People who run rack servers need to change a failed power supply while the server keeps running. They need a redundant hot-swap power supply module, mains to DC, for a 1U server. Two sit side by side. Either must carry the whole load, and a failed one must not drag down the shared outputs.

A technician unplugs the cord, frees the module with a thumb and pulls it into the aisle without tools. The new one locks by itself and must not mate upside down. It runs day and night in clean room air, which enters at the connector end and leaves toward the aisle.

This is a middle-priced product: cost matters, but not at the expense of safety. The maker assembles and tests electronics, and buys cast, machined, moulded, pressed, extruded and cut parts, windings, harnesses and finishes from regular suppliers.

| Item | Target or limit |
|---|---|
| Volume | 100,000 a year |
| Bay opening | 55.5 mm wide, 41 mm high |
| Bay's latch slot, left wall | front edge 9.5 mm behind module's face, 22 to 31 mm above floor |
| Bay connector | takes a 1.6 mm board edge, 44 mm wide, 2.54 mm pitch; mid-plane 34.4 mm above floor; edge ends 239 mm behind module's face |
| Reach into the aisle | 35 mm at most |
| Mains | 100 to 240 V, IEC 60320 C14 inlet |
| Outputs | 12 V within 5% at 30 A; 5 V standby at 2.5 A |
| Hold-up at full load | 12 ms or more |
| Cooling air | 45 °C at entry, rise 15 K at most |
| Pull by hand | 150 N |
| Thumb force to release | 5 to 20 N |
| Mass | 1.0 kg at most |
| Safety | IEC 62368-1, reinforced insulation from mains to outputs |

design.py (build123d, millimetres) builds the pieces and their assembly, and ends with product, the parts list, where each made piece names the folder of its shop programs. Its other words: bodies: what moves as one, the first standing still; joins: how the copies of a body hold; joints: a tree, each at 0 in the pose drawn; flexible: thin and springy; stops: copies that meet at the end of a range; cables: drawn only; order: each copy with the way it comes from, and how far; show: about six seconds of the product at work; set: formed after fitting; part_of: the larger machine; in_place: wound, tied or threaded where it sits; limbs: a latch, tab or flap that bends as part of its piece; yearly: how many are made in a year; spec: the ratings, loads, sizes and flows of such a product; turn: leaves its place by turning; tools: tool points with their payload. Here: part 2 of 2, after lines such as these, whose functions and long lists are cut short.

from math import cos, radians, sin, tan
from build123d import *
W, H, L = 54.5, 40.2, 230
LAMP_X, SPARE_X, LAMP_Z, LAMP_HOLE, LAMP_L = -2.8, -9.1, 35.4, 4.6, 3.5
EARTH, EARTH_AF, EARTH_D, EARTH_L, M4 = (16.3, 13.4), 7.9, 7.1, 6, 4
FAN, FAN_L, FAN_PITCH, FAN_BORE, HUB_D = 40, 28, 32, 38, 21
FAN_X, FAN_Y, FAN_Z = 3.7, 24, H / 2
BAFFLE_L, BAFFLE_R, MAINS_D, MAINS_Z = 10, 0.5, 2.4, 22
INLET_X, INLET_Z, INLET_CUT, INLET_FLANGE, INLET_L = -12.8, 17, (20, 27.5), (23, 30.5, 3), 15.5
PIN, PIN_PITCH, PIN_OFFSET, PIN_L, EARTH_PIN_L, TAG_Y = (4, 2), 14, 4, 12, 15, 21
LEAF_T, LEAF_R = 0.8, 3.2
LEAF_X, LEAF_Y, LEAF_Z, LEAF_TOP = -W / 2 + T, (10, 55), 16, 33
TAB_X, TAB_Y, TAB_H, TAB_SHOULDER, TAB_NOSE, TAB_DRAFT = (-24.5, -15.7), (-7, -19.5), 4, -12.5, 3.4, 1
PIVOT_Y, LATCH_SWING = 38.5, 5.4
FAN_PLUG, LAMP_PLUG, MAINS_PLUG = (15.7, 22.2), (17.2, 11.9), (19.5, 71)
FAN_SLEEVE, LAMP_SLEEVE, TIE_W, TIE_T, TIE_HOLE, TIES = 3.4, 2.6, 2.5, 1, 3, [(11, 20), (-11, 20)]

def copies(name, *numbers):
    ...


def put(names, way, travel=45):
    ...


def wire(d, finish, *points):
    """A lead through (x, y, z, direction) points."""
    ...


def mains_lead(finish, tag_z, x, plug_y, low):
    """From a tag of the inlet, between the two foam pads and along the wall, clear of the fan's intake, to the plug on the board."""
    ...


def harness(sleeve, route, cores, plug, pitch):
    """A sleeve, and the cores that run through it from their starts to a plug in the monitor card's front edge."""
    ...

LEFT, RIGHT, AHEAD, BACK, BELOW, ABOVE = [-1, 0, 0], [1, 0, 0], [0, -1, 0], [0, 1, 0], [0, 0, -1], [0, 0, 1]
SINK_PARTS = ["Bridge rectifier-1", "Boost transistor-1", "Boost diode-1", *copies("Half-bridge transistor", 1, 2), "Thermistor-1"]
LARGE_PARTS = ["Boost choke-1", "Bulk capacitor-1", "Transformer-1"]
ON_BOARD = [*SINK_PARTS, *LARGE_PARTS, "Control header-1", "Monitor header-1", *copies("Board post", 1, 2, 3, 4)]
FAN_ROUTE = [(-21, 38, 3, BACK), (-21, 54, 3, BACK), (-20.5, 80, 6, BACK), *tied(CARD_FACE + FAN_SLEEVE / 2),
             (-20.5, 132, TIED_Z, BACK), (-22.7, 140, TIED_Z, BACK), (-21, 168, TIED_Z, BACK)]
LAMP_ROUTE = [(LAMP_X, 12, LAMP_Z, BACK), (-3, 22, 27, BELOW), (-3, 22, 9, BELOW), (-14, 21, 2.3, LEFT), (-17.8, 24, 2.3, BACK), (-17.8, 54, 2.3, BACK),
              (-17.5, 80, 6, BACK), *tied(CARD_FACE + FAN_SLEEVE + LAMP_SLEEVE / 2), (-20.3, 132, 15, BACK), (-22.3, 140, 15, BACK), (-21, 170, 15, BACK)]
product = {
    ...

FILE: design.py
    "joins": [
        *[[s, "Chassis-1", "press"] for s in (*copies("Standoff", 1, 2), "Earth standoff-1")],  # clinched
        *[[r, "Latch leaf-1", "stake"] for r in copies("Rivet", 1, 2)],
        ["Release tab-1", "Latch leaf-1", "overmould"], ["Inlet-1", "Chassis-1", "snap"], ["Lamp holder-1", "Chassis-1", "snap"],
        ["Status lamp-1", "Lamp holder-1", "press"],  # gripped by the holder's fingers
        ["Label-1", "Chassis-1", "glue"], ["Chassis liner-1", "Chassis-1", "glue"], ["Lid liner-1", "Lid-1", "glue"],
        *[[foam, "Fan frame-1", "glue"] for foam in (*copies("Baffle pad", 1, 2), "Baffle strip-1")],
        *[[tie, "Control card-1", "tie"] for tie in copies("Cable tie", 1, 2)],
        *[[part, "Main board-1", "solder"] for part in ON_BOARD],
        *[[part, "Main board-1", "glue"] for part in LARGE_PARTS],  # beads of silicone, which are not drawn
        ["Control header-1", "Control card-1", "solder"], ["Monitor header-1", "Monitor card-1", "solder"],
    ],
    "joints": [{"name": "fan", "type": "hinge", "on": "case", "moves": "rotor", "at": [FAN_X, FAN_Y, FAN_Z], "axis": BACK}],
    # The blade bends in a curve about 20 long
    "limbs": [{"name": "latch", "of": "Latch leaf-1", "box": [[-W, TAB_Y[1], 0], [0, PIVOT_Y, H]], "at": [LEAF_X + LEAF_T / 2, PIVOT_Y, (LEAF_Z + LEAF_TOP) / 2],
               "axis": ABOVE, "range": [0, LATCH_SWING], "with": ["Release tab-1"]}],
    "stops": [{"joint": "latch", "at": LATCH_SWING, "between": ["latch", "Chassis-1"]}],
    # The leads are hooked, soldered and sleeved at the tags and have crimped plugs at the boards; only the wires are drawn
    "cables": [
        mains_lead("brown plastic", PIN_PITCH / 2, -19, MAINS_PLUG[1] + 4, 14), mains_lead("blue plastic", -PIN_PITCH / 2, -22, MAINS_PLUG[1] - 4, 17),
        # The earth lead has a loop of slack, so that it would part last
        wire(MAINS_D, "#4f9a2c plastic", (INLET_X + PIN_OFFSET, TAG_Y - 1.5, INLET_Z, RIGHT), (12, 15, 12, RIGHT), (21, 7, 19, ABOVE), (9, 6, 27, LEFT), (1, 10, 31, BACK),
             (EARTH[0] - 10, EARTH[1], H - EARTH_L - 1.8, RIGHT)),
        *harness(FAN_SLEEVE, FAN_ROUTE, [(colour, (FAN_X - FAN / 2, FAN_Y + 5 + k, 6, LEFT)) for k, colour in enumerate(("black", "red", "yellow", "blue"))], FAN_PLUG, 2),
        *harness(LAMP_SLEEVE, LAMP_ROUTE, [(colour, (LAMP_X + k, 8.5, LAMP_Z, BACK)) for k, colour in ((-1, "black"), (1, "red"))], LAMP_PLUG, 1.25),
    ],
    # Inlet, fan and lamp go in with their leads on, and the leads are plugged in before the lid
    "order": [
        {"put": ["Chassis-1"]},
        put([*copies("Standoff", 1, 2), "Earth standoff-1"], ABOVE, 10),
        {"put": ["Latch leaf-1", "Release tab-1"], "turn": {"at": [LEAF_X, TAB_Y[0], 0], "axis": BELOW, "angle": 2},
         "path": [[2.4, 0, 0], [0, 0, 0.85], [0, 29, 0], [0, 0, -45]]},
        put(copies("Rivet", 1, 2), LEFT, 10),
        put("Handle-1", AHEAD, 10), put(copies("Handle washer", 1, 2), BACK, 12), put(copies("Handle screw", 1, 2), BACK, 12),
        put("Lamp holder-1", AHEAD, 12), {"put": ["Status lamp-1"], "path": [[0, 10, 0], [0, 0, -45]]},
        {"group": "fan", "steps": [{"put": ["Fan frame-1", "Fan rotor-1"]}, put("Baffle pad-1", LEFT, 5), put("Baffle strip-1", RIGHT, 5)]},
        put("@fan", BELOW), put(copies("Fan screw", 1, 2), BACK, 12),
        put(["Inlet-1", *copies("Mains pin", 1, 2), "Earth pin-1"], AHEAD, 25), put("Baffle pad-2", BELOW),
        put("Earth lug-1", BELOW), put("Toothed washer-1", BELOW), put("Earth screw-1", BELOW),
        put("Chassis liner-1", BELOW),
        {"group": "power stage", "steps": [{"put": ["Heat sink-1"]}, put(SINK_PARTS, LEFT, 10), put([*copies("Device screw", 1, 2, 3, 4, 5), "Sink screw-3"], LEFT, 12)]},
        {"group": "control", "steps": [{"put": ["Control card-1"]}, put("Control header-1", RIGHT, 10)]},
        {"group": "monitor", "steps": [{"put": ["Monitor card-1"]}, put("Monitor header-1", RIGHT, 10)]},
        {"group": "converter", "steps": [
            {"put": ["Main board-1"]}, put(copies("Board post", 1, 2, 3, 4), ABOVE, 10), put("@power stage", BELOW),
            put(copies("Sink screw", 1, 2), ABOVE, 10), put(LARGE_PARTS, BELOW), put("@control", BELOW), put("@monitor", BELOW)]},
        put("@converter", BELOW), put(copies("Board screw", 1, 2), BELOW), put(copies("Case screw", 1, 2, 3, 4), ABOVE, 10),
        {"put": copies("Cable tie", 1, 2), "in_place": "tied"},
        {"group": "lined lid", "steps": [{"put": ["Lid-1"]}, put("Lid liner-1", ABOVE)]},
        put("@lined lid", BELOW), put(copies("Case screw", 5, 6), RIGHT, 10), put(copies("Case screw", 7, 8), LEFT, 10), put("Case screw-9", BELOW, 10),
        put("Label-1", ABOVE, 10),
    ],
    "show": [{"move": {"latch": LATCH_SWING}, "seconds": 1.2}, {"move": {"latch": 0}, "seconds": 1}, {"light": True, "seconds": 0.8},
             {"move": {"fan": 2160}, "seconds": 3, "steady": True}],
    "spec": {
        "volts": 230, "watts": 400, "size": [None, W, H],  # it takes 100 to 240 V
        "mates": [["Inlet-1", "C14"], ["Fan frame-1", "fan 40"]],
        "swap": {"pull": AHEAD, "grip": "Handle-1", "release": "latch", "tools": False},
        "air": {"in": BACK, "watts": 46, "rise": 12, "inlet": 45},  # this loss and those of the parts are at 100 V, the worst case
        "live": {"Main board-1": 390, "Control card-1": 390},  # only the primary side; the card edge carries 12 V
        "loads": [{"on": "Handle-1", "newtons": 150, "way": AHEAD}],
    },
}
